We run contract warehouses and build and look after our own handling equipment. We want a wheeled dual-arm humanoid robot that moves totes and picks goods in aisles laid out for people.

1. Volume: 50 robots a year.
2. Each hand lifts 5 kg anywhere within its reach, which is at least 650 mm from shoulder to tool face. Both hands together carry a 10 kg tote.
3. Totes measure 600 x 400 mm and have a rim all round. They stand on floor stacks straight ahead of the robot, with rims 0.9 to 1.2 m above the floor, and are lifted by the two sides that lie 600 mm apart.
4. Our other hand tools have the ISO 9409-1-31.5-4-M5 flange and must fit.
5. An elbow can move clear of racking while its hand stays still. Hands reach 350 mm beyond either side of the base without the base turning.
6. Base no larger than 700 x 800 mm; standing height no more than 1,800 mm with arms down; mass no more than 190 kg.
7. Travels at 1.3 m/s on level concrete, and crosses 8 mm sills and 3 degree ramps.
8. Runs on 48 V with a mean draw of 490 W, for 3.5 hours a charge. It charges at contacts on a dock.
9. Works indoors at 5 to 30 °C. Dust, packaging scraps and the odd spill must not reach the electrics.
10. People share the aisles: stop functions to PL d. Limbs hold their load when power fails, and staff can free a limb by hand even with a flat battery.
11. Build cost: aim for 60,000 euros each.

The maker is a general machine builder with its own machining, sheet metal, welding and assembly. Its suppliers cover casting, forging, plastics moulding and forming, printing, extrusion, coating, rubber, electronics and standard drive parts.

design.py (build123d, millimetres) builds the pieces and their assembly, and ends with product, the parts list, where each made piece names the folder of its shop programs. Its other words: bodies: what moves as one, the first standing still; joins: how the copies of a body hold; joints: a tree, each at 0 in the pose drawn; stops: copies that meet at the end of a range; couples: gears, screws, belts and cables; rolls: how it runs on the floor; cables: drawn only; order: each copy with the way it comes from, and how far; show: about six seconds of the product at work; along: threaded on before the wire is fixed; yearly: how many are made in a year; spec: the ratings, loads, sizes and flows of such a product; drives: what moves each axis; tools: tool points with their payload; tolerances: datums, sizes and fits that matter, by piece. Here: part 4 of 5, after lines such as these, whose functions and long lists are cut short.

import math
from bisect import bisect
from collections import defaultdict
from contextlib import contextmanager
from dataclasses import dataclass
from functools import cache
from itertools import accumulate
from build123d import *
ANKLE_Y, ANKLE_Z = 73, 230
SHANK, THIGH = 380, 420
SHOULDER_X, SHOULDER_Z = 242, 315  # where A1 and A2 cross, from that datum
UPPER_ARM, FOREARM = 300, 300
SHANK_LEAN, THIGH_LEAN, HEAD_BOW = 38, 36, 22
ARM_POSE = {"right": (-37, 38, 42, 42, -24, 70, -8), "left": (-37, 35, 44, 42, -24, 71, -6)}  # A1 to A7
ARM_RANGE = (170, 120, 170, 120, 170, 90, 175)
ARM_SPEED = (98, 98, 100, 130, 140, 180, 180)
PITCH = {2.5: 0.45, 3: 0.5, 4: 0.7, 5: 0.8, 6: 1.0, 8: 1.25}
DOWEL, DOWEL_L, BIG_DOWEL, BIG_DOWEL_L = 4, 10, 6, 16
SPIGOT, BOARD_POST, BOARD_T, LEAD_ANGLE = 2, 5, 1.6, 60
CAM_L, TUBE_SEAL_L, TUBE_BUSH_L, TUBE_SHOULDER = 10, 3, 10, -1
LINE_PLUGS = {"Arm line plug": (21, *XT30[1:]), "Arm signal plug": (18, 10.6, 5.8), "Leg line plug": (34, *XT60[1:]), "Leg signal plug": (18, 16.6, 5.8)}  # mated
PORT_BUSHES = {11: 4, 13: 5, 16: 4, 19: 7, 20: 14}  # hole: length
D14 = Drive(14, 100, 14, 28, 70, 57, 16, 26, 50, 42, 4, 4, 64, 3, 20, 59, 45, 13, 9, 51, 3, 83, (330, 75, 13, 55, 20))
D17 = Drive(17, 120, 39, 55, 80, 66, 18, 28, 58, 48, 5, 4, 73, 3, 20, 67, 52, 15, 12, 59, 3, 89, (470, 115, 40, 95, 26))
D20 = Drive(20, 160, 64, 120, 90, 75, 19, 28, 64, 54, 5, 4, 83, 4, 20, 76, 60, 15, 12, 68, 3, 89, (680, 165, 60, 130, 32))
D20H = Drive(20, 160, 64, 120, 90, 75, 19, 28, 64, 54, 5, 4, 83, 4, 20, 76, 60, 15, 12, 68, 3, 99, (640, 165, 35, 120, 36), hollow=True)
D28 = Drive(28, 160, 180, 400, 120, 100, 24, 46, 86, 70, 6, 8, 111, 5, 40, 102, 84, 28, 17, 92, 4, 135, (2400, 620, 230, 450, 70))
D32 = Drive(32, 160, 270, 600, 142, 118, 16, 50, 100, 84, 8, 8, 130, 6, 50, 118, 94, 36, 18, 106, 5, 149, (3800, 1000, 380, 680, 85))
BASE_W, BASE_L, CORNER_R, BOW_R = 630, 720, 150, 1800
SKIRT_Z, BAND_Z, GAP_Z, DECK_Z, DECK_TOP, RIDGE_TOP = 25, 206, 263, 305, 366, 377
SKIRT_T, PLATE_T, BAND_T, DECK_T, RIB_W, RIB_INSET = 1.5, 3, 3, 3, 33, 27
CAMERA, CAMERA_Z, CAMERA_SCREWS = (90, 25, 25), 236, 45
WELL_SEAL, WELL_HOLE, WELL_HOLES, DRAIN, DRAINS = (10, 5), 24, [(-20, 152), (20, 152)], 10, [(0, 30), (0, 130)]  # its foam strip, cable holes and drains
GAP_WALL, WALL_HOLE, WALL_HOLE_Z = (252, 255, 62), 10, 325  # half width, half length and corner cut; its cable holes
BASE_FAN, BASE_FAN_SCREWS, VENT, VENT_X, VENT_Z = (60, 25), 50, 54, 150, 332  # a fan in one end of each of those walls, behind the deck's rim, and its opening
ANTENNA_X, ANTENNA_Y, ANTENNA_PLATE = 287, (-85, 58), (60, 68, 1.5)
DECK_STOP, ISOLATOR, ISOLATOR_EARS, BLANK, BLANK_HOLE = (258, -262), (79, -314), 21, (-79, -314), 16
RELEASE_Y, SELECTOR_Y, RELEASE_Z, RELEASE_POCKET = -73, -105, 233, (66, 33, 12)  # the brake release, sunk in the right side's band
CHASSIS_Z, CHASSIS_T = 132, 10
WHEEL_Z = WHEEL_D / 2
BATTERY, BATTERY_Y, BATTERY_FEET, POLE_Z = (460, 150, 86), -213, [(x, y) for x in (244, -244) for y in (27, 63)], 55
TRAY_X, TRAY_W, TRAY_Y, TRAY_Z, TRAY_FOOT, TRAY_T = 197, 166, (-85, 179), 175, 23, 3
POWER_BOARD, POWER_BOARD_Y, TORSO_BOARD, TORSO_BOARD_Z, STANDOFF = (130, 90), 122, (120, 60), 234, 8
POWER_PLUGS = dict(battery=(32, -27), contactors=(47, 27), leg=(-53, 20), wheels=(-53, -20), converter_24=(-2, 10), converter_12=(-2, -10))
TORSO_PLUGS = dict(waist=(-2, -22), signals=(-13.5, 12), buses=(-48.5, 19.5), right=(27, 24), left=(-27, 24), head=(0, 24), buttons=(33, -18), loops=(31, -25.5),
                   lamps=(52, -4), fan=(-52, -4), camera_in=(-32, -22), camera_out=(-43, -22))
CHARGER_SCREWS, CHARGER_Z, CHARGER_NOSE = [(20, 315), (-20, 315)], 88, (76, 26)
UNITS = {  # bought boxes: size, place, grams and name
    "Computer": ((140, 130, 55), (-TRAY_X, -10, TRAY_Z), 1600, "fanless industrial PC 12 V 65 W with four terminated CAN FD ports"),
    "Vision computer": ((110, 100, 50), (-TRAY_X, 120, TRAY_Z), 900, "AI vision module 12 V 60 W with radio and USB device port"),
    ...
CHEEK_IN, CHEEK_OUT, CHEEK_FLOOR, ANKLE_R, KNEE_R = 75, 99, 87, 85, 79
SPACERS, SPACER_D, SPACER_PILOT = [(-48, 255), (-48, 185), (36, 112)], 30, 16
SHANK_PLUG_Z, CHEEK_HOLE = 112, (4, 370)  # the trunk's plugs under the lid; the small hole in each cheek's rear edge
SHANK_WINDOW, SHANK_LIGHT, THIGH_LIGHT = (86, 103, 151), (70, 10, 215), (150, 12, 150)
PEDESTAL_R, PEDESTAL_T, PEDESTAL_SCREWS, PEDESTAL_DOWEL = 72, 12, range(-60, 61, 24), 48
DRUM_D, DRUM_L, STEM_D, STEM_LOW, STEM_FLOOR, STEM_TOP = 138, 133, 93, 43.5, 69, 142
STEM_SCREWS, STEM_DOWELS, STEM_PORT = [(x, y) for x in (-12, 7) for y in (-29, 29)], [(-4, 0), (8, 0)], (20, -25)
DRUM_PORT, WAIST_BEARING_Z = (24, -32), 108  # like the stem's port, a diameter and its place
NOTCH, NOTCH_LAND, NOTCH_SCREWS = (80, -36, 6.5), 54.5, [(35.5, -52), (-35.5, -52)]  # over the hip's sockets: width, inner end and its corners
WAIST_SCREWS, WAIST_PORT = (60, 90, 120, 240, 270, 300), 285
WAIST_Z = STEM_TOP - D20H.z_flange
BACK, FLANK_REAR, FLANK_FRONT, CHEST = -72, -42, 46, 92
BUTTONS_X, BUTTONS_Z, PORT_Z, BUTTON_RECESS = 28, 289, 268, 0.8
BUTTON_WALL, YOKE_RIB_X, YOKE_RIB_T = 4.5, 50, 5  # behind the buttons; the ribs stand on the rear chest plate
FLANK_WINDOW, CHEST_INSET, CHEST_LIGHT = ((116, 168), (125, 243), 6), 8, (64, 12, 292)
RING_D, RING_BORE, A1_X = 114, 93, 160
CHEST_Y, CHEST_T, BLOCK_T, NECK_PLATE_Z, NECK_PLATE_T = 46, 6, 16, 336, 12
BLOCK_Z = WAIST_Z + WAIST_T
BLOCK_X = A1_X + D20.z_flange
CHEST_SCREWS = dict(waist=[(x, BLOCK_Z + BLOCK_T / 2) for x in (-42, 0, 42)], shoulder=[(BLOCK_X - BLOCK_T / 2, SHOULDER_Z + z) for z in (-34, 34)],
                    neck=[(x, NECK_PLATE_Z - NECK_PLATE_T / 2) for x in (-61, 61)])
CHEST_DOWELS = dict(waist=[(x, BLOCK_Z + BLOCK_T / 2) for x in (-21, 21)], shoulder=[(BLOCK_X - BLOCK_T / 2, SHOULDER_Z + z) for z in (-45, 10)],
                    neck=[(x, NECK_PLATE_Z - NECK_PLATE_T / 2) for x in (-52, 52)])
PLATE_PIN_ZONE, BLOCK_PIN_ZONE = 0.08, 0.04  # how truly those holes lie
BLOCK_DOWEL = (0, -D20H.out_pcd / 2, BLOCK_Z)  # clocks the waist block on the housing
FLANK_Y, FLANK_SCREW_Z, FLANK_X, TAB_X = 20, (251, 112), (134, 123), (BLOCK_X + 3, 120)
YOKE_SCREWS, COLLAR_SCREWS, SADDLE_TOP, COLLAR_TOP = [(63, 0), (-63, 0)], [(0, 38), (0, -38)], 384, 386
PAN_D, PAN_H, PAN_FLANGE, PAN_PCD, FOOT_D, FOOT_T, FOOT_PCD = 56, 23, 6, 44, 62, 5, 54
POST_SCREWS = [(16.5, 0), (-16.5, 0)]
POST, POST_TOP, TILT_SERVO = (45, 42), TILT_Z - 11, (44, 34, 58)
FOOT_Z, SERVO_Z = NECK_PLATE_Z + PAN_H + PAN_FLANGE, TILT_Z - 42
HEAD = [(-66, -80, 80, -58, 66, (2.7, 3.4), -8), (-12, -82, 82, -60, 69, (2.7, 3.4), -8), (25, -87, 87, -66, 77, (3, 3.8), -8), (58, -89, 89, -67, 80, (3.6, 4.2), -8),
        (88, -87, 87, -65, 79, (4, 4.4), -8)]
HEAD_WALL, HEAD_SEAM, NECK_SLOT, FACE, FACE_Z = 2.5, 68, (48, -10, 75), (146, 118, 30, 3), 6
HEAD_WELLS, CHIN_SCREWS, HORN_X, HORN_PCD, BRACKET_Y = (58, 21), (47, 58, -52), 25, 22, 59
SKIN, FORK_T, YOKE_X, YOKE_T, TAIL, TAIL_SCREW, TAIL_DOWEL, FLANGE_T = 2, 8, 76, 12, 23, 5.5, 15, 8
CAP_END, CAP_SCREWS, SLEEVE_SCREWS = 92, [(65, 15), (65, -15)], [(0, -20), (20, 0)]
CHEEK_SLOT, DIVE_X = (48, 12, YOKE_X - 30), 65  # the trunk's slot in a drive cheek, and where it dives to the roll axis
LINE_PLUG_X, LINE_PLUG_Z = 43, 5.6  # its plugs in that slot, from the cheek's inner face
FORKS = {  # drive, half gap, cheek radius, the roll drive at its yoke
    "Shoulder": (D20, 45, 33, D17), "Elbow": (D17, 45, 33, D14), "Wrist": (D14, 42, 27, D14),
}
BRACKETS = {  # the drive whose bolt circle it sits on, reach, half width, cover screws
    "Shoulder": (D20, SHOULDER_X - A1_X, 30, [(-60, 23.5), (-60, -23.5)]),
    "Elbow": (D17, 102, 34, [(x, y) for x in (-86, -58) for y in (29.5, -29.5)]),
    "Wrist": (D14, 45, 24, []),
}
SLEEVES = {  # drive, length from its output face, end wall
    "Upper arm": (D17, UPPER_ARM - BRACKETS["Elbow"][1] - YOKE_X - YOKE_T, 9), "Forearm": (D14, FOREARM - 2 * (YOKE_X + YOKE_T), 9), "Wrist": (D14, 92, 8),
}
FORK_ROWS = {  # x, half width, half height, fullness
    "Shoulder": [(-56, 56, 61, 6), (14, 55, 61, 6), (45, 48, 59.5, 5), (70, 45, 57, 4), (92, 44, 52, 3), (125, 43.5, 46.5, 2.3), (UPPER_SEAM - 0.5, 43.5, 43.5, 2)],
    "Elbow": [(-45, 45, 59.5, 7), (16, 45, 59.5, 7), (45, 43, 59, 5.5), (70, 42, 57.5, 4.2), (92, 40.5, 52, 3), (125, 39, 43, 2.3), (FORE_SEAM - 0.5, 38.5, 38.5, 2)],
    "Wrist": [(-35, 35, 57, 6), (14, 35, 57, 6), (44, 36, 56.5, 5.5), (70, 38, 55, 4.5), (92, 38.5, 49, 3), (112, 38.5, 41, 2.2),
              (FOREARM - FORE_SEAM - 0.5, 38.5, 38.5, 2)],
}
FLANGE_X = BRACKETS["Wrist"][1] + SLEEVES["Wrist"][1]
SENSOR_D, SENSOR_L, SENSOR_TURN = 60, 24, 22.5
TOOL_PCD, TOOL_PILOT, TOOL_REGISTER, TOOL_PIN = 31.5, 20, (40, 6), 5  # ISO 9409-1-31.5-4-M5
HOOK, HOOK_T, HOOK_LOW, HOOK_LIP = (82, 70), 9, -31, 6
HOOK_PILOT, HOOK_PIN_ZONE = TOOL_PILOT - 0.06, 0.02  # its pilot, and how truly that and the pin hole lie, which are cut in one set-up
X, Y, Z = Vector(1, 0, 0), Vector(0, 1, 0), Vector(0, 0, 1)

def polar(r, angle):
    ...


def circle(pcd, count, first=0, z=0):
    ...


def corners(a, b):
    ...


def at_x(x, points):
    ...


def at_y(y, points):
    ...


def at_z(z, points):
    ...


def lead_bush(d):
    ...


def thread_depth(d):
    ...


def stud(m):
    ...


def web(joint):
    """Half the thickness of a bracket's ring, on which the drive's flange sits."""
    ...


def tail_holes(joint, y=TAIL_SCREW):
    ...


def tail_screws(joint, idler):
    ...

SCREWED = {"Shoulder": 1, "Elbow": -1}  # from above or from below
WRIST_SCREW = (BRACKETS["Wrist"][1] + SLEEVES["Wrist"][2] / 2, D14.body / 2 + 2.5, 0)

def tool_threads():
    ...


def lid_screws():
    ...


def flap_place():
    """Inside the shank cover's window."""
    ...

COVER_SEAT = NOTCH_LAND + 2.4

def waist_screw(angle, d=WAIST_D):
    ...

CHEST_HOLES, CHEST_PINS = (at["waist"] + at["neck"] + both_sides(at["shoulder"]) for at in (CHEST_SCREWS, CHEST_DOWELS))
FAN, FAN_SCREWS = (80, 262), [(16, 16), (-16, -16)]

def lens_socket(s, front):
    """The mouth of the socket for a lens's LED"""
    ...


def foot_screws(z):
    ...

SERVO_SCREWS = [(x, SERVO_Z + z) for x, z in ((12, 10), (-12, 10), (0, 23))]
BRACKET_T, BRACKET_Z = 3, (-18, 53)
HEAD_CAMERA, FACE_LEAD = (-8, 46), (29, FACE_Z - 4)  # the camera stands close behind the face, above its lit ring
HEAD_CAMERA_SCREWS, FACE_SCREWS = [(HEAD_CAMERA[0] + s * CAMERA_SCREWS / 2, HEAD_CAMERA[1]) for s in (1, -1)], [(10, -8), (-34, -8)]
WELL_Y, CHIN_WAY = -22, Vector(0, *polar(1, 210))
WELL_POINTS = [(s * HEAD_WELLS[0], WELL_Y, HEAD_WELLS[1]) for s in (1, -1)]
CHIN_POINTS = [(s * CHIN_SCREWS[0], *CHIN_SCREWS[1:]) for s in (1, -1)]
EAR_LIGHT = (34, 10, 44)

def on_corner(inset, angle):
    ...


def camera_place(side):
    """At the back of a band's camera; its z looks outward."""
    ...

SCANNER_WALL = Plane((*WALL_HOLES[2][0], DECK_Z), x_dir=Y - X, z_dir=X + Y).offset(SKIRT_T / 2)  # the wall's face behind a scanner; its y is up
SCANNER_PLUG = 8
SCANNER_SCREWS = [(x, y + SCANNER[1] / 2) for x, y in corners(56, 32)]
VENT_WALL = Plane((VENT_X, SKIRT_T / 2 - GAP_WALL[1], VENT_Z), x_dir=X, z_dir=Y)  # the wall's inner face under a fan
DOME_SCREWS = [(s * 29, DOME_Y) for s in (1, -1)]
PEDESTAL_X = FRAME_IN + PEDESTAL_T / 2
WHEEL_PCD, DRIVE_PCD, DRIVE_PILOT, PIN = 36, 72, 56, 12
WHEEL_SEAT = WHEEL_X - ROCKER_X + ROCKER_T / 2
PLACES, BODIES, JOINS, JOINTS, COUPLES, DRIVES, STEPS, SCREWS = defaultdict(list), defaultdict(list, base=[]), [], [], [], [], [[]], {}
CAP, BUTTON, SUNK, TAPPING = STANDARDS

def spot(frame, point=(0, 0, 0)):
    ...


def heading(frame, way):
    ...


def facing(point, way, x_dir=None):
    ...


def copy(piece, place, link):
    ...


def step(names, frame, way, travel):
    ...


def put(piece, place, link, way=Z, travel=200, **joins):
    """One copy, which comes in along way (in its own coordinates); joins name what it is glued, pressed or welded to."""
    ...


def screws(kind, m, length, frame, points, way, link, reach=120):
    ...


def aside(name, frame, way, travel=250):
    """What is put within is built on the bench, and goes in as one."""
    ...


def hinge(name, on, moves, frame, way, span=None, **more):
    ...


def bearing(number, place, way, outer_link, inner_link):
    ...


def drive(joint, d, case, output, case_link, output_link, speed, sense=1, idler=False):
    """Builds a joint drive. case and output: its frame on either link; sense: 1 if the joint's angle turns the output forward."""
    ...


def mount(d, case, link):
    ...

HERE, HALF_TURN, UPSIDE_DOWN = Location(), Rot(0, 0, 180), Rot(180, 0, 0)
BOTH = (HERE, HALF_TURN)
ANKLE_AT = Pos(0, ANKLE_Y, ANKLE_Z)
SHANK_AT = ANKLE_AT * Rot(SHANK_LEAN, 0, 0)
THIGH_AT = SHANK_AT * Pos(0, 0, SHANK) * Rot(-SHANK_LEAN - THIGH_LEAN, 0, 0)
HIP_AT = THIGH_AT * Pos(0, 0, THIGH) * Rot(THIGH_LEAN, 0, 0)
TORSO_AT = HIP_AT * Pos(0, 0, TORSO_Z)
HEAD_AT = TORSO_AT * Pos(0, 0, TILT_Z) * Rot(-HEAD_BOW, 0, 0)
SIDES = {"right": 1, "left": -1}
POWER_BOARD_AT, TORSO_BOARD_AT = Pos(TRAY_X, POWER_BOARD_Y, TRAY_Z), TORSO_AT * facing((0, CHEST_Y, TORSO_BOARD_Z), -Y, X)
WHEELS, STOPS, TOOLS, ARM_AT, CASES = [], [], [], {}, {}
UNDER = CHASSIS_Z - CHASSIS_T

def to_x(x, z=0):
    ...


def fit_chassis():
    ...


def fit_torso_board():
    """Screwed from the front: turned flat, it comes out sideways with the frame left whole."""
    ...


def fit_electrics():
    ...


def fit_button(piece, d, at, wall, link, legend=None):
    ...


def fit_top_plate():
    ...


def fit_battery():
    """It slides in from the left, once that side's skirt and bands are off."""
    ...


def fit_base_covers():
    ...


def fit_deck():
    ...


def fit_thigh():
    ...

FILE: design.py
def fit_leg():
    at, other, ankle = SHANK_AT, SHANK_AT * HALF_TURN, ANKLE_AT * to_x(CHEEK_IN)
    with aside("leg", HERE, Z, 400):
        with aside("thigh", at, -X):
            fit_thigh()
        driven = put("Shank drive cheek", at, "shank", X)
        for name, s in LEG_PLUGS.items():
            _, wide, high = LINE_PLUGS[name]
            put(name, at * Pos(0, s * (wide / 2 + 0.2), 0) * to_x(CHEEK_FLOOR + high / 2, SHANK_PLUG_Z), "shank", travel=40, glue=driven)
        screws(CAP, 8, 25, at * to_x(CHEEK_FLOOR, SHANK), D32.outputs(), Z, "shank")
        with aside("shank cover", at, -X, 300):
            cover = put("Shank cover", at, "shank")
            put("Port flap", at * flap_place(), "shank", glue=cover)  # along its upper edge only, so that it pushes open
            STEPS[-1][-1] = {"put": ["Port flap-1"], "path": [heading(at, Y * 6), heading(at, -Z * 200)]}
        step([copy("Shank spacer", at * Pos(0, y, z) * to_x(0), "shank") for y, z in SPACERS], at, -X, 300)
        screws(CAP, 8, 25, at, at_x(CHEEK_FLOOR, SPACERS), X, "shank")
        with aside("pedestal", HERE, (0, 0, -1), 250):
            drive("ankle", D32, ankle, at * to_x(CHEEK_IN), "base", "shank", 45, idler=True)
            put("Drive pedestal", ANKLE_AT, "base", X)
            screws(CAP, 6, D32.mount_l, ankle, D32.mounts(D32.z_flange), -Z, "base")
            put("Idler pedestal", ANKLE_AT * HALF_TURN, "base", X)
        STEPS[-1][-1] = {"put": ["@pedestal"], "path": [[-6, 0, 0], [0, 0, -250]]}
        screws(CAP, 8, 25, at * to_x(CHEEK_FLOOR), D32.outputs(), Z, "shank")
        put("Shank idler cheek", other, "shank", X, 250)
        screws(CAP, 8, 25, other, at_x(CHEEK_FLOOR, [(-y, z) for y, z in SPACERS]), X, "shank")
        for turn in (at, other):
            lid = put("Shank lid", turn, "shank", X)
            screws(SUNK, 3, 8, turn, at_x(CHEEK_OUT, lid_screws()), X, "shank")
            put("Shank light", turn * facing((CHEEK_OUT, 0, SHANK_LIGHT[2]), X, Y), "shank", glue=lid)
    screws(CAP, 6, 20, ANKLE_AT, [(s * PEDESTAL_X, y, UNDER - ANKLE_Z) for s in (1, -1) for y in PEDESTAL_SCREWS], -Z, "base")
    for s in (1, -1):
        put("Dowel 6x16", Pos(s * PEDESTAL_X, ANKLE_Y + s * PEDESTAL_DOWEL, CHASSIS_Z - BIG_DOWEL_L / 2), "base", -Z, press="Chassis-1")
    hinge("ankle", "base", "shank", SHANK_AT, X, (-30 - SHANK_LEAN, 60 - SHANK_LEAN))
    hinge("knee", "shank", "thigh", THIGH_AT, X, (SHANK_LEAN + THIGH_LEAN - 145, SHANK_LEAN + THIGH_LEAN))
    hinge("hip", "thigh", "hip", HIP_AT, X, (-40 - THIGH_LEAN, 80 - THIGH_LEAN))


def arm_frames(side):
    """The frames of an arm's root and its seven links, each with x along the arm; the left arm is the right one turned over."""
    s, (a1, a2, a3, a4, a5, a6, a7) = SIDES[side], ARM_POSE[side]
    frames = [TORSO_AT * Pos(s * SHOULDER_X, 0, SHOULDER_Z) * Rot(0, 90 - 90 * s, 0)]
    for move in (Rot(s * a1, 0, 0), Rot(0, 0, a2), Pos(UPPER_ARM, 0, 0) * Rot(s * a3, 0, 0), Rot(0, 0, a4), Pos(FOREARM, 0, 0) * Rot(s * a5, 0, 0), Rot(0, 0, a6),
                 Rot(s * a7 + 90 - 90 * s, 0, 0)):
        frames.append(frames[-1] * move)
    return frames


def fit_block(piece, name, at):
    """A block of the torso's frame, with the dowels that locate it on both chest plates."""
    part = put(piece, at, "torso")
    for s in (1, -1):
        for point in at_y(s * (CHEST_Y - DOWEL_L / 2), CHEST_DOWELS[name]):
            put("Dowel 4x10", at * facing(point, Y * s), "torso", travel=30, press=part)


def fit_torso():
    at, waist = TORSO_AT, TORSO_AT * Pos(0, 0, WAIST_Z)
    for point in at_z(DRUM_D / 2 - BIG_DOWEL_L / 2, STEM_DOWELS):
        put("Dowel 6x16", HIP_AT * Pos(point), "hip", press="Hip drum-1")
    with aside("waist stem", at, Z):
        stem = put("Waist stem", at, "hip")
        put("Waist ring", at, "torso")
        _, inner = bearing(9008, at * Pos(0, 0, WAIST_BEARING_Z), Z, "torso", "hip")
        JOINS.append([inner, stem, "press"])
    screws(CAP, 6, 30, at, at_z(STEM_FLOOR, STEM_SCREWS), Z, "hip")
    drive("waist", D20H, waist * Rot(0, 0, -90), waist, "hip", "torso", 90)
    mount(D20H, waist * Rot(0, 0, -90), "hip")  # its lead goes down through the ports ahead of it, is drawn out at the drum's notch, and is plugged in there
    put("Hip cover", HIP_AT * to_x(0), "hip", -Y, 60)
    screws(SUNK, 3, 8, HIP_AT * to_x(0), at_y(-COVER_SEAT, NOTCH_SCREWS), -Y, "hip")
    housing = put("Waist housing", at, "torso")
    for angle in WAIST_SCREWS:
        screws(SUNK, 3, 8, at, *waist_screw(angle), "torso")
    put("Dowel 4x10", at * Pos(BLOCK_DOWEL) * Pos(0, 0, -DOWEL_L / 2), "torso", press=housing)
    with aside("waist block", at, Z):
        fit_block("Waist block", "waist", at)
    screws(CAP, 5, 30, at, D20H.outputs(BLOCK_Z + BLOCK_T), Z, "torso")
    hinge("waist", "hip", "torso", waist, Z, (-90, 90))
    front = lambda points: screws(BUTTON, 6, 16, at, at_y(CHEST_Y + CHEST_T, points), Y, "torso")
    put("Chest plate", at, "torso", Y)
    front(CHEST_SCREWS["waist"])
    for (side, s), turn in zip(SIDES.items(), BOTH):
        case, ARM_AT[side] = at * turn * to_x(A1_X, SHOULDER_Z), arm_frames(side)
        with aside(side + " shoulder block", at, -Y):
            fit_block("Shoulder block", "shoulder", at * turn)
            drive(side + " A1", D20, case, ARM_AT[side][1] * facing((A1_X - SHOULDER_X, 0, 0), X, Y), "torso", side + " shoulder", ARM_SPEED[0])
            mount(D20, case, "torso")
        front([(s * x, z) for x, z in CHEST_SCREWS["shoulder"]])
    with aside("neck plate", at, -Y):
        fit_block("Neck plate", "neck", at)
        pan = [copy("Pan servo", at * Pos(0, 0, NECK_PLATE_Z), "torso"), copy("Pan flange", at * Pos(0, 0, NECK_PLATE_Z), "neck")]
        step(pan, at, Z, 100)
        screws(CAP, 3, 20, at, circle(PAN_PCD, 4, 45, NECK_PLATE_Z - NECK_PLATE_T), -Z, "torso")
    front(CHEST_SCREWS["neck"])
    fit_torso_board()
    put("Chest plate", at * HALF_TURN, "torso", Y)
    screws(BUTTON, 6, 16, at * HALF_TURN, at_y(CHEST_Y + CHEST_T, CHEST_HOLES), Y, "torso")
    put("Fan", at * facing((FAN[0], CHEST_Y + CHEST_T, FAN[1]), Y, X) * Rot(0, 0, 90), "torso")
    screws(CAP, 3, 16, at, [(FAN[0] + x, CHEST_Y + CHEST_T + 10, FAN[1] + z) for x, z in FAN_SCREWS], Y, "torso")
    with aside("neck", at, Z):
        put("Neck foot", at, "neck")
        put("Neck post", at, "neck")
        screws(SUNK, 4, 12, at, at_z(FOOT_Z, POST_SCREWS), -Z, "neck")
    screws(CAP, 3, 10, at, foot_screws(FOOT_Z + FOOT_T), Z, "neck")
    hinge("pan", "torso", "neck", at * Pos(0, 0, FOOT_Z), Z, (-90, 90))
    DRIVES.append({"joint": "pan", "by": pan, "rated": 3, "peak": 6, "speed": 120})


def fit_torso_covers():
    """Shells, flanks and yoke come off again with the arms in place, raised."""
    at, shells = TORSO_AT, []
    for name, way, lens in (("Chest shell", Y, "chest lens"), ("Back shell", -Y, "back lens")):
        shells.append(put(name, at, "torso", way))
        for side, s in SIDES.items():
            with aside(f"{side} {lens}", at, way):
                window = put(f"{side.title()} {lens}", at, "torso", glue=shells[-1])
                put("Flank LED", at * facing(lens_socket(s, way.Y > 0), way), "torso", -Z, 30, glue=window)
    for (side, s), turn in zip(SIDES.items(), BOTH):
        put(f"{side.title()} flank", at, "torso", X * s)
        screws(BUTTON, 4, 16, at * turn, [(TAB_X[0] + 2, y, FLANK_SCREW_Z[0]) for y in (FLANK_Y, -FLANK_Y)], X, "torso")
        screws(TAPPING, 2.9, 9.5, at * turn, [(TAB_X[1] + 2, y, FLANK_SCREW_Z[1]) for y in (FLANK_Y, -FLANK_Y)], X, "torso")
        put("Shoulder ring", at * turn * to_x(0, SHOULDER_Z), "torso")
    with aside("yoke", at, Z):
        yoke = put("Torso yoke", at, "torso")
        fit_button("Stop button", 22, at * facing((BUTTONS_X, BACK + BUTTON_RECESS, BUTTONS_Z), -Y, X), BUTTON_WALL - BUTTON_RECESS, "torso", 0)
        fit_button("Power button", 19, at * facing((-BUTTONS_X, BACK + BUTTON_RECESS, BUTTONS_Z), -Y, X), BUTTON_WALL - BUTTON_RECESS, "torso")
        put("Service port", at * facing((-BUTTONS_X, BACK, PORT_Z), -Y, X), "torso", glue=yoke)
        put("Chest light", at * facing((0, CHEST, CHEST_LIGHT[2]), Y, Z), "torso", glue=yoke)
    put("Collar", at, "torso")
    screws(CAP, 3, 10, at, at_z(NECK_PLATE_Z + 3, YOKE_SCREWS + COLLAR_SCREWS), Z, "torso")


def fit_head():
    at = HEAD_AT
    tilt = [copy("Tilt servo", TORSO_AT, "neck"), copy("Tilt horn", at, "head")]
    step(tilt, TORSO_AT, Z, 100)
    screws(CAP, 3, 8, TORSO_AT, at_y(POST[1] / 2, SERVO_SCREWS), Y, "neck")
    with aside("face", at, Y):
        put("Head bracket", at, "head")
        put("Depth camera", at * facing((HEAD_CAMERA[0], BRACKET_Y, HEAD_CAMERA[1]), Y, X), "head")
        screws(BUTTON, 3, 6, at, at_y(BRACKET_Y - BRACKET_T, HEAD_CAMERA_SCREWS), -Y, "head")
        bezel = put("Head bezel", at, "head", Y)
        screws(TAPPING, 2.9, 9.5, at, at_y(BRACKET_Y - BRACKET_T, FACE_SCREWS), -Y, "head")
        face = put("Face panel", at, "head", Y, glue=bezel)
        put("Face light", at * facing((0, HEAD[-1][0], FACE_Z - 4), Y), "head", glue=face)
    screws(CAP, 3, 8, at, at_x(HORN_X + BRACKET_T, circle(HORN_PCD, 4, 45)), X, "head")
    shell = put("Head shell", at, "head", -Y)
    screws(TAPPING, 2.9, 9.5, at, [(x, y - 3, z) for x, y, z in WELL_POINTS], -Y, "head")
    screws(TAPPING, 2.9, 9.5, at, [Vector(p) + CHIN_WAY * 3 for p in CHIN_POINTS], CHIN_WAY, "head")
    for s in (1, -1):
        put("Ear light", at * facing((s * (HEAD[3][2] - 0.5), EAR_LIGHT[2], 2), X * s, Z), "head", glue=shell)
    hinge("tilt", "neck", "head", at, X, (HEAD_BOW - 35, HEAD_BOW + 35))
    DRIVES.append({"joint": "tilt", "by": tilt, "rated": 3, "peak": 6, "speed": 120})


def fit_barrel(joint, axis, at, fork_at, link, fork_link, speed, sense=1):
    """A pitch drive in its bracket, on the link before it."""
    (d, gap, *_), (base, reach, _, _) = FORKS[joint], BRACKETS[joint]
    put(f"{joint} bracket", at, link, X)
    screws(CAP, base.out_m, 16, at, at_x(FLANGE_T - reach, base.outputs()), X, link)
    drive(axis, d, at * Pos(0, 0, gap), fork_at * Pos(0, 0, gap), link, fork_link, speed, sense, idler=True)
    mount(d, at * Pos(0, 0, gap), link)


def cover_barrel(joint, at, link):
    s = SCREWED[joint]
    for half, way in (("Inner", Y), ("Outer", -Y)):
        put(f"{half} {joint.lower()} shell", at, link, way, 70)
    screws(BUTTON, 3, 8, at, at_z(s * (web(joint) + 3), BRACKETS[joint][3]), Z * s, link)


def fit_yoke(joint, at, link):
    roll = FORKS[joint][3]
    yoke = put(f"Yoke {roll.size}", at * Pos(YOKE_X, 0, 0), link, -X)
    screws(CAP, roll.out_m, 20, at, at_x(YOKE_X, roll.outputs()), -X, link)
    put(f"{joint} fork shell", at, link, -X)
    screws(BUTTON, 3, 10, at, at_x(YOKE_X - 3, SLEEVE_SCREWS), -X, link)
    for point in tail_holes(joint, TAIL_DOWEL):
        put("Dowel 6x16", at * facing(point, -Z), link, -Z, 60, press=yoke)


ARM_PLUGS, LEG_PLUGS = {"Arm line plug": 1, "Arm signal plug": -1}, {"Leg line plug": 1, "Leg signal plug": -1}  # and the side that each lies on


def line_plug_place(joint, name):
    """On edge against a wall of the drive cheek's slot; it is reached with the cap off."""
    return Pos(LINE_PLUG_X, ARM_PLUGS[name] * (CHEEK_SLOT[1] - LINE_PLUGS[name][2]) / 2, FORKS[joint][1] + LINE_PLUG_Z) * Rot(90, 0, 0)

def close_fork(joint, at, link):
    """Both cheeks, the second over its bearing, and their caps."""
    (d, gap, *_), under = FORKS[joint], at * UPSIDE_DOWN
    driven = put(f"{joint} drive cheek", at, link)
    screws(BUTTON, d.out_m, 16, at, d.outputs(gap + FORK_T), Z, link)
    for name in ARM_PLUGS:
        put(name, at * line_plug_place(joint, name), link, Y, 40, glue=driven)
    put(f"{joint} idler cheek", under, link)
    for turn in (at, under):
        screws(BUTTON, 5, 16, turn, tail_screws(joint, idler=turn is under), Z, link)
        cap = put(f"{joint} fork cap", turn, link)
        screws(BUTTON, 3, 8, turn, at_z(gap + FORK_T + 2, CAP_SCREWS), Z, link)
        if joint != "Wrist":
            put("Cable clip", turn * Pos(0, 0, FORK_ROWS[joint][0][2]), link, glue=cap)


def fit_roll(sleeve, axis, case, output, case_link, output_link, speed):
    d, length, _ = SLEEVES[sleeve]
    tube = put(f"{sleeve} sleeve", case, case_link)
    put("Dowel 4x10", case * Pos(d.dowel(-length - DOWEL_L / 2)[0]), case_link, -Z, press=tube)
    drive(axis, d, case, output, case_link, output_link, speed)
    mount(d, case, case_link)


def fit_arm(side):
    at, s = ARM_AT[side], SIDES[side]
    links = ["torso"] + [f"{side} {name}" for name in ("shoulder", "upper arm", "elbow", "forearm", "wrist fork", "wrist", "tool")]
    axes, face = [None] + [f"{side} A{k}" for k in range(1, 8)], YOKE_X + YOKE_T
    for joint, sleeve, k, length, clocking in (("Shoulder", "Upper arm", 2, UPPER_ARM, -Y), ("Elbow", "Forearm", 4, FOREARM, Z)):
        fit_barrel(joint, axes[k], at[k - 1], at[k], links[k - 1], links[k], ARM_SPEED[k - 1])
        cover_barrel(joint, at[k - 1] * Rot(90 - 90 * s, 0, 0), links[k - 1])
        with aside(f"{side} {sleeve.lower()} sleeve", at[k], X):
            fit_roll(sleeve, axes[k + 1], at[k + 1] * facing((face - length, 0, 0), -X, clocking), at[k] * facing((face, 0, 0), -X, -Z), links[k + 1], links[k],
                     ARM_SPEED[k])
            fit_yoke(joint, at[k], links[k])
        close_fork(joint, at[k], links[k])
    fork, flange = at[5] * HALF_TURN, at[7] * facing((FLANGE_X, 0, 0), X, Y) * Rot(0, 0, SENSOR_TURN)
    fit_yoke("Wrist", fork, links[5])
    with aside(side + " wrist", fork, -X):
        fit_roll("Wrist", axes[7], at[6] * facing((FLANGE_X, 0, 0), X, Y), flange, links[6], links[7], ARM_SPEED[6])
        fit_barrel("Wrist", axes[6], at[6] * HALF_TURN, fork, links[6], links[5], ARM_SPEED[5], -1)
        for turn in (at[6], at[6] * UPSIDE_DOWN):
            put("Wrist shell", turn, links[6], Y)
            screws(BUTTON, 3, 8, turn, [Vector(WRIST_SCREW) + Y * 3], Y, links[6])
    close_fork("Wrist", fork, links[5])
    put("Force sensor", flange, links[7], travel=100)
    screws(CAP, 4, 16, flange, D14.outputs(FORK_T), Z, links[7])
    tool = at[7] * Pos(FLANGE_X + SENSOR_L, 0, 0)
    with aside(side + " hook", tool, X, 100):
        hook = put("Hook", tool, links[7])
        put("Dowel 5x10", tool * to_x(-DOWEL_L / 2, TOOL_PCD / 2), links[7], -Z, 30, press=hook)
    screws(CAP, 5, 16, tool, at_x(HOOK_T, circle(TOOL_PCD, 4, 45)), X, links[7])
    put("Hook pad", tool * Pos(HOOK[0] / 2 + 6, 0, HOOK_LOW + HOOK_T), links[7], glue=hook)
    TOOLS.append({"on": hook, "at": spot(tool, (HOOK[0] / 2, 0, HOOK_LOW + HOOK_T)), "payload_kg": 5})
    for k, (pose, limit) in enumerate(zip(ARM_POSE[side], ARM_RANGE), 1):
        now = pose * (s if k % 2 else 1)
        hinge(axes[k], links[k - 1], links[k], at[k], X if k % 2 else Z, (-limit - now, limit - now))


fit_chassis()
fit_electrics()
fit_top_plate()
fit_leg()
fit_torso()
fit_torso_covers()
fit_head()
fit_arm("right")
fit_arm("left")
fit_battery()
fit_base_covers()
fit_deck()


# ================================================================ what each piece is
AL, AL_SHEET, STEEL, NYLON = "aluminium 6061-T6", "aluminium 5052-H32", "mild steel S235", "PA12"
WHITE, SILVER, GREY, DARK, BLACK, GLOSS = "#e6e8ea paint", "#b9bcc0 paint", "#9b9ea4 paint", "#34363a paint", "#25272a paint", "#101113 paint"
CYAN, CLEAR_AL, BLACK_AL = "#3cf0ec plastic", "aluminium", "#2a2c30 anodised aluminium"


def made(material, finish, *names):
    return {name: {"folder": name.lower().replace(" ", "_"), "material": material, "finish": finish} for name in names}


def pair(*names):
    return [f"{side} {name}" for name in names for side in ("Right", "Left")]


def bought(what, finish, grams, material="aluminium", threads=()):
    return {"bought": what, "finish": finish, "material": material, "grams": grams, **({"threads": list(threads)} if threads else {})}


def taps(m, points, way, depth, male=False, pitch=None):
    return [{"male": male, "d": m, "pitch": pitch or PITCH[m], "from": list(p), "to": list(Vector(p) - Vector(way) * depth)} for p in points]


PEAK_AMPS = {14: 6, 17: 10, 20: 15, 28: 32, 32: 40}


def drive_pieces(d):
    n, (gear, stator, magnets, brake, board) = d.name, d.grams
    reducer = f"{'cycloidal' if d.leg else 'strain wave'} reducer size {d.size}, {d.ratio}:1, bore {d.hub}, sealed, with crossed roller output bearing"
    motor = f"frameless brushless motor {d.stator} x {d.stack}, bore {d.magnet_seat}, 48 V, {d.rated / d.ratio / 0.7:.2f} N m, with thermistor"
    stop = f"power-off brake {d.stator - 1} x {d.brake}, bore {d.hub}, 24 V, 6 W to open and 1.5 W to hold, {1.3 * d.peak / d.ratio:.1f} N m"
    return {
        **made(AL, CLEAR_AL, f"Motor housing {n}", f"Bearing plate {n}", f"Idler cup {n}", f"End cup {n}"),
        **made("alloy steel 42CrMo4", "steel", f"Rotor shaft {n}"), **made("stainless steel 304", "stainless steel", f"Cable tube {n}"),
        f"Reducer case {n}": bought(reducer, "steel", round(0.55 * gear), "steel"),
        f"Reducer output {n}": bought(reducer, "steel", round(0.32 * gear), "steel", taps(d.out_m, d.outputs(), Z, thread_depth(d))),
        f"Reducer input {n}": bought(reducer, "steel", round(0.13 * gear), "steel"),
        f"Stator {n}": bought(motor, "copper", stator, "steel"), f"Magnet ring {n}": bought(motor, "blackened steel", magnets, "steel"),
        f"Brake {n}": bought(stop, "zinc steel", round(0.85 * brake), "steel"), f"Brake disc {n}": bought(stop, "blackened steel", round(0.15 * brake), "steel"),
        f"Motor encoder ring {n}": bought(f"magnetic absolute encoder ring {d.hub + 13} x {d.hub}, 17 bit", "black plastic", 8, "steel"),
        f"Output encoder ring {n}": bought(f"magnetic absolute encoder ring {d.hub + 5} x {d.tube}, 19 bit", "black plastic", 1.3 if d.wide else 0.8, "aluminium"),
        f"Drive board {n}": bought(f"ring servo drive {d.stator - 2} x {d.tube + 3} mm, 48 V {PEAK_AMPS[d.size]} A peak, logic 24 V 1.5 W, "
                                   "CAN FD with switchable terminator, STO, PWM brake output, brake release input, two encoder heads", "green plastic", board, "FR4"),
    }


def standoff(m, length, grams):
    return bought(f"hexagon standoff M{m} x {length}, male-female", "zinc steel", grams, "steel",
                  taps(m, [(0, 0, 0)], Z, stud(m), True) + taps(m, [(0, 0, length)], Z, min(2 * m + 1, length)))


def panel_part(what, finish, grams, d, pitch, deep):
    return bought(what, finish, grams, "PC", taps(d, [(0, 0, 0)], Z, deep, True, pitch))


def ring_nut(what, d, pitch, high):
    return bought(what, "black plastic", 1 if d > 10 else 0.2, "PA6", taps(d, [(0, 0, 0)], Z, high, pitch=pitch))


LOWER_POST, UPPER_POST = GAP_Z - PLATE_T - CHASSIS_Z, DECK_TOP - DECK_T - GAP_Z
CASTER, LOW_CASTER = "swivel caster 100 mm, polyurethane, 150 kg", "swivel caster 75 mm, polyurethane, 100 kg"
WHEEL_DRIVE = "planetary wheel drive 20:1 with servo motor 48 V 400 W, encoder, and power-off brake 24 V 8 W that gives 15 N m at the wheel"
PAN_SERVO, TILT = "hollow geared rotary servo actuator 48 V 30 W, 80:1, 6 N m, absolute encoder", "geared smart servo 48 V 25 W, 100:1, 6 N m, absolute encoder"
PIECES = {
    # Skirts, keels and top plate are too long for the tumbler: their cut edges are brushed round by hand, 0.2 to 0.5, before welding and coating.
    **made(STEEL, BLACK, "Chassis", "Keel", "Front skirt", "Rear skirt", "Side skirt", "End rib", "Side rib", "Caster arm"),
    **made(STEEL, GLOSS, "Top plate", "Gap wall", "Slot wall", "Front wall", "Well rear", "Well front", "Well side"),
    **made(AL_SHEET, CLEAR_AL, *pair("tray"), "Head bracket"), **made(AL_SHEET, DARK, "Slot guard", "Thigh panel"), **made(AL_SHEET, WHITE, "Antenna plate", "Shank lid"),
    **made(AL, CLEAR_AL, "Rocker", "Clevis", "Shank spacer", "Hip drum", "Waist stem", "Waist housing", "Waist ring", "Waist block", "Shoulder block", "Neck plate",
           "Chest plate", "Neck foot", "Neck post"),
    **made(AL, CLEAR_AL, "Shoulder bracket", "Elbow bracket", "Wrist bracket", "Upper arm sleeve", "Forearm sleeve", "Wrist sleeve", "Yoke 17", "Yoke 14"),
    **made(AL, CLEAR_AL, "Shoulder drive cheek", "Elbow drive cheek", "Wrist drive cheek", "Shoulder idler cheek", "Elbow idler cheek", "Wrist idler cheek"),
    **made(AL, BLACK_AL, "Drive pedestal", "Idler pedestal", "Thigh drive frame", "Thigh idler frame", "Thigh rib"), **made(AL, "#5c5e62 anodised aluminium", "Hook"),
    **made(AL, WHITE, "Shank drive cheek", "Shank idler cheek"),
    **made("ABS", WHITE, *pair("deck")), **made("acrylic", "#20242a plastic", "Face panel"), **made("rubber", "black rubber", "Hook pad", "Port flap"),
    **made("foam", "black rubber", "Well seal"), **made("FR4", "green plastic", "Power board", "Torso board"),
    **made(NYLON, SILVER, "End band", "Side band", "Release band", *pair("band corner"), "Shank cover", "Hip cover"), **made(NYLON, GREY, "Torso yoke"),
    **made(NYLON, DARK, *pair("knee shell", "hip shell", "flank")), **made(NYLON, GLOSS, "Hip liner", "Collar", "Shoulder ring"),
    **made(NYLON, WHITE, "Deck bridge", "Chest shell", "Back shell", "Head shell", "Head bezel", "Wrist shell", "Inner shoulder shell", "Outer shoulder shell",
           "Inner elbow shell", "Outer elbow shell"),
    **made(NYLON, WHITE, *(f"{joint} fork {name}" for joint in FORKS for name in ("shell", "cap"))),
    **made("resin", CYAN, *pair("corner light", "chest lens")), **made("resin", "#12301f plastic", *pair("back lens")),
    **{name: piece for d in (D14, D17, D20, D20H, D28, D32) for name, piece in drive_pieces(d).items() if name in PLACES},
    **{name: {"bought": standard} for name, standard in SCREWS.items()},
    **{f"Bearing {n} {which} ring": {"bought": f"BEARING {n}"} for n in (6803, 6804, 6805) for which in ("outer", "inner")},
    **{f"Bearing 9008 {which} ring": bought("thin crossed roller bearing 90 x 106 x 8", "steel", grams, "steel") for which, grams in (("outer", 110), ("inner", 40))},
    **{f"Tube seal {d.tube}": bought(f"lip seal {d.tube} x {d.hub} x {TUBE_SEAL_L} NBR", "black rubber", 0.6, "rubber NBR") for d in (D14, D32)},
    **{f"Tube bush {d.tube}": bought(f"dry-running polymer plain bush {d.tube} x {d.tube + 1} x {TUBE_BUSH_L}", "#4a4c50 plastic", 0.3, "PTFE") for d in (D14, D32)},
    **{f"Tube guard {d.tube}": bought(f"nylon collar bush {d.tube - 2} x 6, with rounded mouth", "#e9e8e2 plastic", 0.2, "PA6") for d in (D14, D32)},
    "Arm line plug": bought("XT30 plug and socket, 2 poles, 15 A, on an adhesive pad", "#d8b020 plastic", 2, "PA6"),
    "Arm signal plug": bought("keyed in-line plug and socket, 2 x 4 poles at 2 mm, 3 A, on an adhesive pad", "black plastic", 1, "PA6"),
    "Leg line plug": bought("XT60 plug and socket, 2 poles, 30 A, on an adhesive pad", "#d8b020 plastic", 7, "PA6"),
    "Leg signal plug": bought("keyed in-line plug and socket, 2 x 7 poles at 2 mm, 3 A, on an adhesive pad", "black plastic", 2, "PA6"),
    **{f"Wave spring {n}": bought(f"wave spring washer for bearing {n}, 1.5 high free, 0.5 fitted", "steel", 1, "spring steel") for n in (6803, 6805)},
    **{f"Shaft seal {d.journal}": bought(f"lip seal {d.journal} x {d.seal[0]} x {d.seal[1]} NBR", "black rubber", 2, "rubber NBR") for d in (D14, D32)},
    **{name: bought(what, "black paint" if grams < 1000 else "aluminium", grams) for name, (_, _, grams, what) in UNITS.items()},
    "Dowel 4x10": {"bought": "ISO2338 4x10"}, "Dowel 5x10": {"bought": "ISO2338 5x10"}, "Dowel 6x16": {"bought": "ISO2338 6x16"}, "Pivot pin": {"bought": "ISO2338 12x45"},
    "Nut M3": {"bought": "ISO4032 M3"}, "Lock nut M4": {"bought": "ISO10511 M4"},
    **{f"Grommet {d}": bought(f"grommet for hole {d}", "black rubber", grams, "rubber EPDM") for d, grams in ((WALL_HOLE, 0.4), (14, 1), (22, 2), (WELL_HOLE, 1))},
    "Blanking plug": bought(f"rubber blanking plug for hole {BLANK_HOLE}", "black rubber", 1, "rubber EPDM"),
    **{f"Lead bush {d}x{length}": bought(f"nylon collar bush {d} x {length}", "#e9e8e2 plastic", 0.1, "PA6") for d, length in map(lead_bush, (D14, D20H, D32))},
    **{f"Port bush {d}": bought(f"nylon sleeve {d} x {length}", "#e9e8e2 plastic", 0.1, "PA6") for d, length in PORT_BUSHES.items()},
    "Bump stop": bought("rubber buffer 12 x 8 with M4 stud", "black rubber", 2, "rubber NR", taps(4, [(0, 0, 0)], -Z, 8, True)),
    "Pivot bush": bought("plain bush 12 x 14 x 20", "bronze", 7, "bronze"),
    "Lower post": standoff(6, LOWER_POST, 85), "Upper post": standoff(6, UPPER_POST, 66), f"Standoff M3x{STANDOFF}": standoff(3, STANDOFF, 2),
    "Caster plate": bought(CASTER, "zinc steel", 420, "steel"), "Caster fork": bought(CASTER, "zinc steel", 290, "steel"),
    "Caster wheel": bought(CASTER, "dark grey rubber", 450, "TPU"),
    "Rear caster plate": bought(LOW_CASTER, "zinc steel", 230, "steel"), "Rear caster fork": bought(LOW_CASTER, "zinc steel", 170, "steel"),
    "Rear caster wheel": bought(LOW_CASTER, "dark grey rubber", 200, "TPU"),
    "Wheel drive": bought(WHEEL_DRIVE, "black paint", 3200), "Wheel flange": bought(WHEEL_DRIVE, "steel", 450, "steel",
            taps(6, circle(WHEEL_PCD, 4, 45, WHEEL_SEAT), Z, 13)),
    "Wheel": bought("polyurethane drive wheel 160 x 50", "dark grey rubber", 1900, "TPU"),
    "Battery": bought("lithium NMC battery 48 V 40 Ah with BMS, protection, thermistor, on-off input and switched 15 A charging port", "#27466e paint", 13500),
    "Charging block": bought("charging contact block, two poles, 60 V 15 A", "copper", 260, "PA6", taps(5, at_z(UNDER, CHARGER_SCREWS), Z, 12)),
    "Scanner": bought("safety laser scanner 80 x 80 x 86, 275 degrees, type 3, PL d, 3 m protective field, two OSSD outputs, 24 V 6 W", "#3c3e42 plastic", 650,
                      threads=taps(4, at_z(0, SCANNER_SCREWS), -Z, 10)),
    "Dome scanner": bought("3D lidar 360 degrees, 12 V 7 W", "#27488f plastic", 265, threads=taps(3, [(x, 0, 0) for x, _ in DOME_SCREWS], Z, 7)),
    "Depth camera": bought("stereo depth camera 90 x 25 x 25, 2 W, power and data on one coax", "#17191c plastic", 75,
                           threads=taps(3, [(s * CAMERA_SCREWS / 2, 0, 0) for s in (1, -1)], -Z, 4)),
    "Antenna": panel_part("rod antenna 2.4 and 5 GHz on SMA bulkhead", "#e9e8e2 plastic", 14, 6.35, 0.706, 11),
    "Antenna nut": ring_nut("SMA bulkhead nut 1/4-36", 6.35, 0.706, 2.5),
    "Stop button": panel_part("emergency stop button 22 mm, two NC contacts, 24 V 2 A", "#c3222a plastic", 30, 22, 1, 24),
    "Stop legend": bought("legend plate for 22 mm stop button", "#d8c020 plastic", 1, "PC"),
    "Power button": panel_part("lit push button 19 mm, 24 V 2 A", "#8cf5a8 plastic", 18, 19, 1, 22),
    "Release button": panel_part("hold-to-run push button 19 mm, one NO and two NC contacts, 24 V 3 A", "#2e3034 plastic", 16, 19, 1, 22),
    "Release selector": panel_part("rotary selector switch 19 mm, one pole, eight positions, 24 V 3 A", "#2e3034 plastic", 18, 19, 1, 22),
    "Isolator": panel_part("flush rotary battery isolator 30 mm, 60 V 100 A", "#2e3034 plastic", 110, 30, 1.5, 42),
    **{f"Ring nut M{d}": ring_nut(f"panel nut M{d} x {pitch}", d, pitch, 4) for d, pitch in ((19, 1), (22, 1), (30, 1.5))},
    "Service port": bought("USB-C panel socket", "#4a4c50 plastic", 4, "PC"),
    "Fan": bought("fan 40 x 10, 24 V 1.5 W", "black plastic", 15, "PBT-GF30"),
    "Base fan": bought("fan 60 x 25 with finger guard, 12 V 2.4 W, 54 m3/h", "black plastic", 75, "PBT-GF30"),
    "Pan servo": bought(PAN_SERVO, "black paint", 240, threads=taps(3, circle(PAN_PCD, 4, 45), -Z, 9)),
    "Pan flange": bought(PAN_SERVO, "aluminium", 40, threads=taps(3, foot_screws(PAN_H + PAN_FLANGE), Z, PAN_FLANGE - 0.3)),
    "Tilt servo": bought(TILT, "black plastic", 155, threads=taps(3, at_y(TILT_SERVO[1] / 2, SERVO_SCREWS), Y, 6)),
    "Tilt horn": bought(TILT, "aluminium", 12, threads=taps(3, at_x(HORN_X, circle(HORN_PCD, 4, 45)), X, 6)),
    "Force sensor": bought("six-axis force sensor 300 N 15 N m, 24 V 2 W, flange ISO 9409-1-31.5-4-M5", "#17191c paint", 190,
                           threads=taps(5, tool_threads(), Z, 9)),
    "Cable clip": bought("self-adhesive double cable clip", "#e9e8e2 plastic", 1, "PA6"),
    "Floor light": bought("LED bar 100 mm, blue, 12 V 1.5 W", "#2496f0 plastic", 12, "PC"), "LED tape": bought("side-bending LED tape 200 mm, 12 V 2 W", CYAN, 5, "TPU"),
    **{name: bought(f"LED light bar {length} x {wide}, 24 V 1 W", CYAN, 8, "PC")
       for name, (length, wide, _) in (("Shank light", SHANK_LIGHT), ("Thigh light", THIGH_LIGHT), ("Chest light", CHEST_LIGHT), ("Ear light", EAR_LIGHT))},
    "Flank LED": bought("LED 3 mm with built-in resistor and leads, 24 V 10 mA", "#58e880 plastic", 0.2, "PC"),
    "Face light": bought("LED ring 64 mm, 24 V 1 W", CYAN, 6, "PC"),
}


def pinned(datum, sides, points, zone):
    """The dowel holes of a piece of the torso's frame. datum: a point on the face that seats; sides: the holes' y."""
    holes = [list(p) for y in sides for p in at_y(y, points)]
    return {"general": "ISO 2768-mK", "datums": [[datum[0], CHEST_Y, datum[1]], *holes[:2]],
            "features": [{"at": p, "size": "H7", "position": zone} for p in holes]}


HOOK_SEATS = [[-SPIGOT / 2, 0, HOOK_PILOT / 2], [HOOK_T / 2, 0, TOOL_PCD / 2]]  # on its pilot, and in its pin hole
TOLERANCES = {
    "Hook": {"general": "ISO 2768-mK", "datums": [[0, TOOL_PCD / 2, 0], *HOOK_SEATS], "features": [{"at": p, "position": HOOK_PIN_ZONE} for p in HOOK_SEATS]},
    "Chest plate": pinned((0, BLOCK_Z + BLOCK_T), [CHEST_Y + CHEST_T / 2], CHEST_PINS, PLATE_PIN_ZONE),
    **{f"{name.title()} {kind}": pinned(datum, [s * (CHEST_Y - DOWEL_L / 4) for s in (1, -1)], CHEST_DOWELS[name], BLOCK_PIN_ZONE)
       for name, kind, datum in (("waist", "block", (0, BLOCK_Z + 2)), ("shoulder", "block", (BLOCK_X - BLOCK_T / 2, SHOULDER_Z)), ("neck", "plate", (0, NECK_PLATE_Z - 2)))},
    # A drive cheek's dowel holes are reamed in line with its yoke's, and the two stay a pair.
    "together": [[f"{joint} drive cheek", f"Yoke {roll.size}"] for joint, (*_, roll) in FORKS.items()],
}


CABLES, RED, BLUE, ORANGE, PALE, YELLOW = [], "#b02020 rubber", "#2848a0 rubber", "#d87018 rubber", "#e9e8e2 rubber", "#d8c020 rubber"


def run(link, frame, *points):
    return [(link, Vector(spot(frame, p))) for p in points]


def cable(d, *runs, finish="black rubber"):
    """A cable along straight runs, with bends of a little over three diameters' radius."""
    links, points = zip(*(p for r in runs for p in r))
    ways = [(b - a).normalized() for a, b in zip(points, points[1:])]
    wanted = [0, *(3.3 * d * math.tan(math.radians(a.get_angle(b)) / 2) for a, b in zip(ways, ways[1:])), 0]
    share = [min(1, (b - a).length / (u + v + 0.01)) for a, b, u, v in zip(points, points[1:], wanted, wanted[1:])]
    marks = [(links[0], points[0], ways[0])]
    for k in range(1, len(ways)):
        t = wanted[k] * min(share[k - 1], share[k])
        marks += [(links[k], points[k] - ways[k - 1] * t, ways[k - 1]), (links[k], points[k] + ways[k] * t, ways[k])]
    marks.append((links[-1], points[-1], ways[-1]))
    marks = [m for m, after in zip(marks, marks[1:]) if (after[1] - m[1]).length > 0.5] + marks[-1:]
    CABLES.append({"d": d, "finish": finish, "through": [[link, [round(v, 2) for v in p], [round(v, 4) for v in way]] for link, p, way in marks]})


POWER, SIGNALS = 0, 1


def window(joint, which):
    """A frame on a drive's axis whose x looks out through one of the windows in its idler cup."""
    d, case, *_ = CASES[joint]
    return case * Rot(0, 0, d.port_angles[which]) * Pos(0, 0, d.z_port)


def by_port(joint, out, which=POWER, y=0):
    """From out beyond an idler cup to the socket behind one of its windows."""
    d, _, link, *_ = CASES[joint]
    return run(link, window(joint, which), (d.body / 2 + out, y, 0), (d.rim, y, 0))


def by_inlet(joint, out):
    """A drive's soldered lead, out through the floor of its end cup."""
    d, case, link, *_ = CASES[joint]
    return run(link, case, (0, d.inlet, d.z_floor + 0.5), (0, d.inlet, -d.length - out))


def by_tube(joint, out=8):
    """A drive's other soldered lead: through the whole hollow shaft, in which its loose cores twist, to out beyond the output face."""
    d, case, link, output, onward = CASES[joint]
    z = d.z_floor + d.trunk / 2 + 0.4
    return run(link, case, (d.anchor, 0, z), (-3.5 if d.wide else -2.3, 0, z)) + run(onward, output, (0, 0, out))


def past_board(joint, s, layer, beyond, out):
    """A thin lead that only passes a leg drive: in at a window, under the signal plug, and through the tube on the side s of the drive's own lead."""
    d, case, link, output, onward = CASES[joint]
    y, y_out = (4.7 * s * math.copysign(1, heading(frame, Y)[1] or 1) for frame in (case, output))
    across, z = -0.6 * y + 0.9 * layer, -5.4
    return (run(link, window(joint, SIGNALS), (d.body / 2 + beyond, across, z), (d.rim - 12, across, z)) + run(link, case, (layer, y, d.z_port + z))
            + run(onward, output, (layer, y_out, out + layer)))


def in_drum(*points):
    """Between the hip drive's cup and the drum: x, and the angle from the top toward the front."""
    return run("hip", HIP_AT, *((x, *polar(57, angle)[::-1]) for x, angle in points))


def socket(name, s, z, k=0):
    """Up to z from one of the six places in a unit's right (1) or left socket."""
    (length, _, high), (x, y, low) = UNITS[name][:2]
    x, y = x + s * (length / 2 - 10) + (0, 3, -3, 3, -3, 3, -3)[k], y + (0, 5, 5, 0, 0, -5, -5)[k]
    return [(x, y, low + high - 6), (x, y, z)]


def plug(name, z, dy=0):
    x, y = POWER_PLUGS[name]
    return [(TRAY_X + x, POWER_BOARD_Y + y + dy, level) for level in (TRAY_Z + STANDOFF + BOARD_T, z)]


def battery_plug(dy, x):
    """It lies flat, and looks to the right."""
    u, v = POWER_PLUGS["battery"]
    top = TRAY_Z + STANDOFF + BOARD_T
    return [(TRAY_X + u - 5, POWER_BOARD_Y + v + dy, top + 0.8), (TRAY_X + u + 6, POWER_BOARD_Y + v + dy, top + 6), (x, POWER_BOARD_Y + v + dy, top + 6)]


def release(y, dz, x):
    """From the back of the release's button or selector."""
    return [(u, y, RELEASE_Z + dz) for u in (BASE_W / 2 - RELEASE_POCKET[2] - 22, x)]


def torso_plug(name, out, dx=0):
    x, y = TORSO_PLUGS[name]
    return run("torso", TORSO_BOARD_AT, (x + dx, y, STANDOFF + BOARD_T), (x + dx, y, STANDOFF + BOARD_T + out))


def wire(d, start, via, end, finish="black rubber"):
    cable(d, run("base", HERE, *start, *via, *end[::-1]), finish=finish)


def wire_power():
    pole = lambda x, out: [(x, BATTERY_Y + 85 + y, CHASSIS_Z + POLE_Z) for y in (0, out)]
    isolator = lambda dx, z: [(ISOLATOR[0] + dx, ISOLATOR[1], level) for level in (GAP_Z - 42, z)]
    wire(6, pole(126, 20), [], socket("Main fuse", -1, CHASSIS_Z + POLE_Z), RED)
    wire(6, socket("Main fuse", 1, 174), [(150, -112, 168), (200, -129, 168), (245, -129, 168), (245, -300, 180)], isolator(-8, 180), RED)
    wire(6, isolator(8, 198), [(255, -300, 198), (292, -200, 198), (292, 40, 198)], battery_plug(-5.5, 292), RED)
    wire(6, pole(154, 24), [(240, -92, 190), (284, -88, 192), (284, -20, 206), (302, 70, 198)], battery_plug(5.5, 302))
    wire(6, plug("contactors", 215, -3), [(200, 160, 215), (175, 215, 215)], socket("Contactor A", 1, 215), RED)
    wire(6, socket("Contactor A", -1, 205), [], socket("Contactor B", 1, 205), RED)
    wire(6, socket("Contactor B", -1, 232), [(150, 225, 232)], plug("contactors", 232, 3), RED)
    wire(6, plug("wheels", 222), [(120, 84, 222), (120, -10, 232)], socket("Wheel controller", -1, 232), ORANGE)
    wire(4, plug("converter_24", 205), [(170, 200, 205)], socket("Converter 24 V", 1, 205), ORANGE)
    wire(4, plug("converter_12", 212), [(165, 122, 212), (120, 190, 212), (112, 216, 212)], socket("Converter 12 V", 1, 212), ORANGE)
    wire(4, socket("Converter 24 V", -1, 184), [(90, 262, 184)], socket("Fuse block 24 V", -1, 184), RED)
    wire(5, socket("Converter 12 V", -1, 186), [], socket("Fuse block 12 V", 1, 186), RED)
    wire(3, socket("Fuse block 24 V", 1, 222, 1), [(114, 200, 222), (114, 60, 253)], socket("Safety controller", -1, 253, 1), RED)
    wire(3, socket("Fuse block 24 V", 1, 228, 2), [(110, 196, 228), (110, 0, 228)], socket("Wheel controller", -1, 228, 1), RED)
    wire(3, socket("Fuse block 24 V", 1, 194, 3), [], socket("Brake relay", -1, 194), RED)
    wire(3, socket("Brake relay", 1, 218), [(278, 150, 218), (278, -10, 222)], socket("Wheel controller", 1, 222, 3), RED)
    wire(2, socket("Fuse block 24 V", 1, 208, 4), [(274, 200, 208), (274, -130, 212), (250, -200, 228), (0, -280, 228)], socket("Release battery", 1, 228, 1), RED)
    wire(3, socket("Release battery", 1, 234, 6), [(0, -274, 234), (240, -190, 234), (256, -110, 226)], release(RELEASE_Y, -5, 256), RED)
    wire(3, release(RELEASE_Y, 0, 266), [], release(SELECTOR_Y, 0, 266), RED)
    wire(3, release(SELECTOR_Y, 5, 252), [], socket("Wheel controller", 1, RELEASE_Z + 5, 6), PALE)
    wire(4, socket("Fuse block 12 V", -1, 244, 1), [(-112, 170, 244), (-112, 20, 244)], socket("Computer", 1, 244, 1), RED)
    wire(4, socket("Fuse block 12 V", -1, 238, 6), [], socket("Vision computer", 1, 238, 1), RED)
    for turn, k, via in ((HERE, 0, [(150, 268, 230), (216, 156, 234), (216, 156, 280)]), (HALF_TURN, 5, [(-218, 156, 234), (-218, 156, 280)])):
        fan = spot(turn * VENT_WALL.location, (0, BASE_FAN[0] / 2, BASE_FAN[1] / 2))
        wire(2, socket("Fuse block 12 V", -1, 230, k), via, [fan, (*fan[:2], 280)], RED)
    wire(2, pole(133, 12), [(150, -95, 236), (240, 10, 256)], socket("Safety controller", 1, 256, 4), PALE)
    wire(6, [(0, 305, 95), (0, 285, 95)], [(0, 285, 182), (0, 212, 182), (110, 196, 142), (110, -70, 142), (110, -90, 160), (140, -100, CHASSIS_Z + POLE_Z)],
         pole(140, 1)[:1], ORANGE)
    for k, (side, s) in enumerate(SIDES.items(), 3):
        cable(6, run(side + " rocker", HERE, (s * 95, -30, WHEEL_Z), (s * 85, -58, WHEEL_Z)),
                run("base", HERE, *([(85, -58, 160), (100, -84, 176), (122, -92, 190), (150, -84, 236)] if s > 0 else [(-85, -58, 166), (80, -76, 172), (116, -88, 184), (120, -80, 236)]),
                    *socket("Wheel controller", 1, 236, 8 - 2 * k + (k == 4))[::-1]), finish=ORANGE)
    wire(4, socket("Braking resistor", 1, 178), [(60, -94, 182), (114, -94, 186), (116, -86, 226)], socket("Wheel controller", -1, 226, 6), PALE)

def wire_signals():
    across = lambda z: [(-110, -78, 240), (-110, -78, z), (110, -78, z), (110, -78, 244)]
    wire(4, socket("Computer", 1, 240, 5), across(165), socket("Wheel controller", -1, 244, 2), BLUE)
    wire(4, socket("Wheel controller", 1, 254, 5), [], socket("Safety controller", 1, 254, 5), BLUE)
    wire(3, socket("Safety controller", 1, 258), [], socket("Wheel controller", 1, 258, 4), YELLOW)
    wire(3, socket("Safety controller", -1, 255), [(180, 100, 255), (236, 200, 226)], socket("Brake relay", -1, 226, 2), YELLOW)
    wire(2, release(RELEASE_Y, 5, 262), [(230, -20, 256)], socket("Safety controller", -1, 256, 6), YELLOW)
    wire(4, socket("Computer", -1, 245, 1), [], socket("Vision computer", -1, 245, 5), BLUE)
    for name, k in (("Contactor A", 3), ("Contactor B", 4)):
        wire(2, socket("Safety controller", -1, 250, k), [(116, 60, 250), (112, 260, 246)], socket(name, 1, 246, 5))
    rear, front = [(-190, -80, 325), (-190, -80, 246), (-116, -100, 186), (116, -100, 186), (124, -90, 226), (180, -40, 250)], [(180, 140, 325), (180, 140, 250)]
    for turn, k, via in ((HALF_TURN, 6, rear), (HERE, 1, front)):
        start = [spot(turn * SCANNER_WALL.location, (0, WALL_HOLE_Z - DECK_Z, out)) for out in (SCANNER_PLUG, -36)]
        wire(3, start, via, socket("Safety controller", 1, 253, k))
    for s, k, via in ((1, 3, [(170, -190, 300), (170, -190, 252)]), (-1, 2, [(-170, 190, 300), (-170, 190, 240), (-120, 238, 222), (170, 238, 243), (240, 150, 252)])):
        wire(3, [(s * DECK_STOP[0], s * DECK_STOP[1], z) for z in (DECK_TOP - 23.2, WALL_HOLE_Z)],
             [(s * 205, -s * 208, WALL_HOLE_Z), (*via[0][:2], WALL_HOLE_Z), *via[1:]], socket("Safety controller", 1, 253, k), YELLOW)
    wire(4, [(0, 285, RIDGE_TOP - DECK_T - 36)], [(0, 285, 243), (-120, 230, 243)], socket("Vision computer", 1, 243, 2), BLUE)
    cameras = {(0, 1): [(-140, 260, 246)], (1, 1): [(262, 120, 240), (240, 240, 238), (-100, 245, 250)],
               (0, -1): [(-60, -305, 240), (-170, -305, 251), (-280, -285, 251), (-272, -120, 251), (-276, 60, 240)], (1, -1): [(-272, 30, 246)]}
    for k, ((side, s), via) in enumerate(cameras.items(), 1):
        at = (HERE if s > 0 else HALF_TURN) * camera_place(side).location
        wire(3, [spot(at), spot(at, (0, 0, -16))], via, socket("Vision computer", 1 if s > 0 else -1, 250 - 2 * k, 2 + k if s > 0 else k))
    for k, (s, y) in enumerate([(s, y) for s in (-1, 1) for y in ANTENNA_Y]):
        through = [(s * (GAP_WALL[0] + out), math.copysign(1.2, y), WALL_HOLE_Z) for out in (14, -14)]
        over = [(200, 150 + k, 325), (200, 150 + k, 246), (160, 240 + 3 * k, 226), (-130, 240 + 3 * k, 226), (-200, 175, 246)] if s > 0 else [(-215, 70 + 10 * k, 325),
                (-215, 70 + 10 * k, 246)]
        wire(2, [(s * ANTENNA_X, y, z) for z in (DECK_TOP - 9.5, WALL_HOLE_Z)], through + over, socket("Vision computer", -1, 246, (1, 2, 6, 0)[k]), PALE)
    lamps = [(s * x, u * y) for x, y in [on_corner(8, 45)] for s, u in ((-1, 1), (1, 1), (1, -1), (-1, -1))]
    wire(2, socket("Fuse block 12 V", -1, 222, 2), [], [(*lamps[0], z) for z in (BAND_Z + 4, 222)])
    for (a, b), via in zip(zip(lamps, lamps[1:]), ([(-150, 332, 214), (150, 332, 214)], [(303, 150, 204), (303, -150, 204)], [(150, -338, 214), (-150, -338, 214)])):
        wire(2, [(*a, z) for z in (BAND_Z + 4, 218)], via, [(*b, z) for z in (BAND_Z + 4, 218)])
    for x, y in corners(200, 660):
        s = math.copysign(1, x)
        front = [(s * 6, 285, 192), (s * 6, 285, 84), (s * 60, 292, 84)]
        rear = [(-90, 212, 186), (s * 110, 190, 150), (s * 110, -40, 150), (s * 90, -56, 140), (s * 90, -56, 116)]
        wire(2, socket("Fuse block 12 V", -1, 192, 3 + (s > 0)), front if y > 0 else rear, [(x, y - math.copysign(out, y), UNDER - 4) for out in (5, 15)])


def wire_drives():
    for d, case, link, *_ in CASES.values():
        cable(d.lead_hole - 2, run(link, case, *d.leads(d.z_rear + 1), *d.leads(d.z_board - BOARD_T)), finish=ORANGE)
        cable(1.5, run(link, case, *((*polar(d.lead_r, 270), z) for z in (d.z_brake, d.z_board))), finish=BLUE)
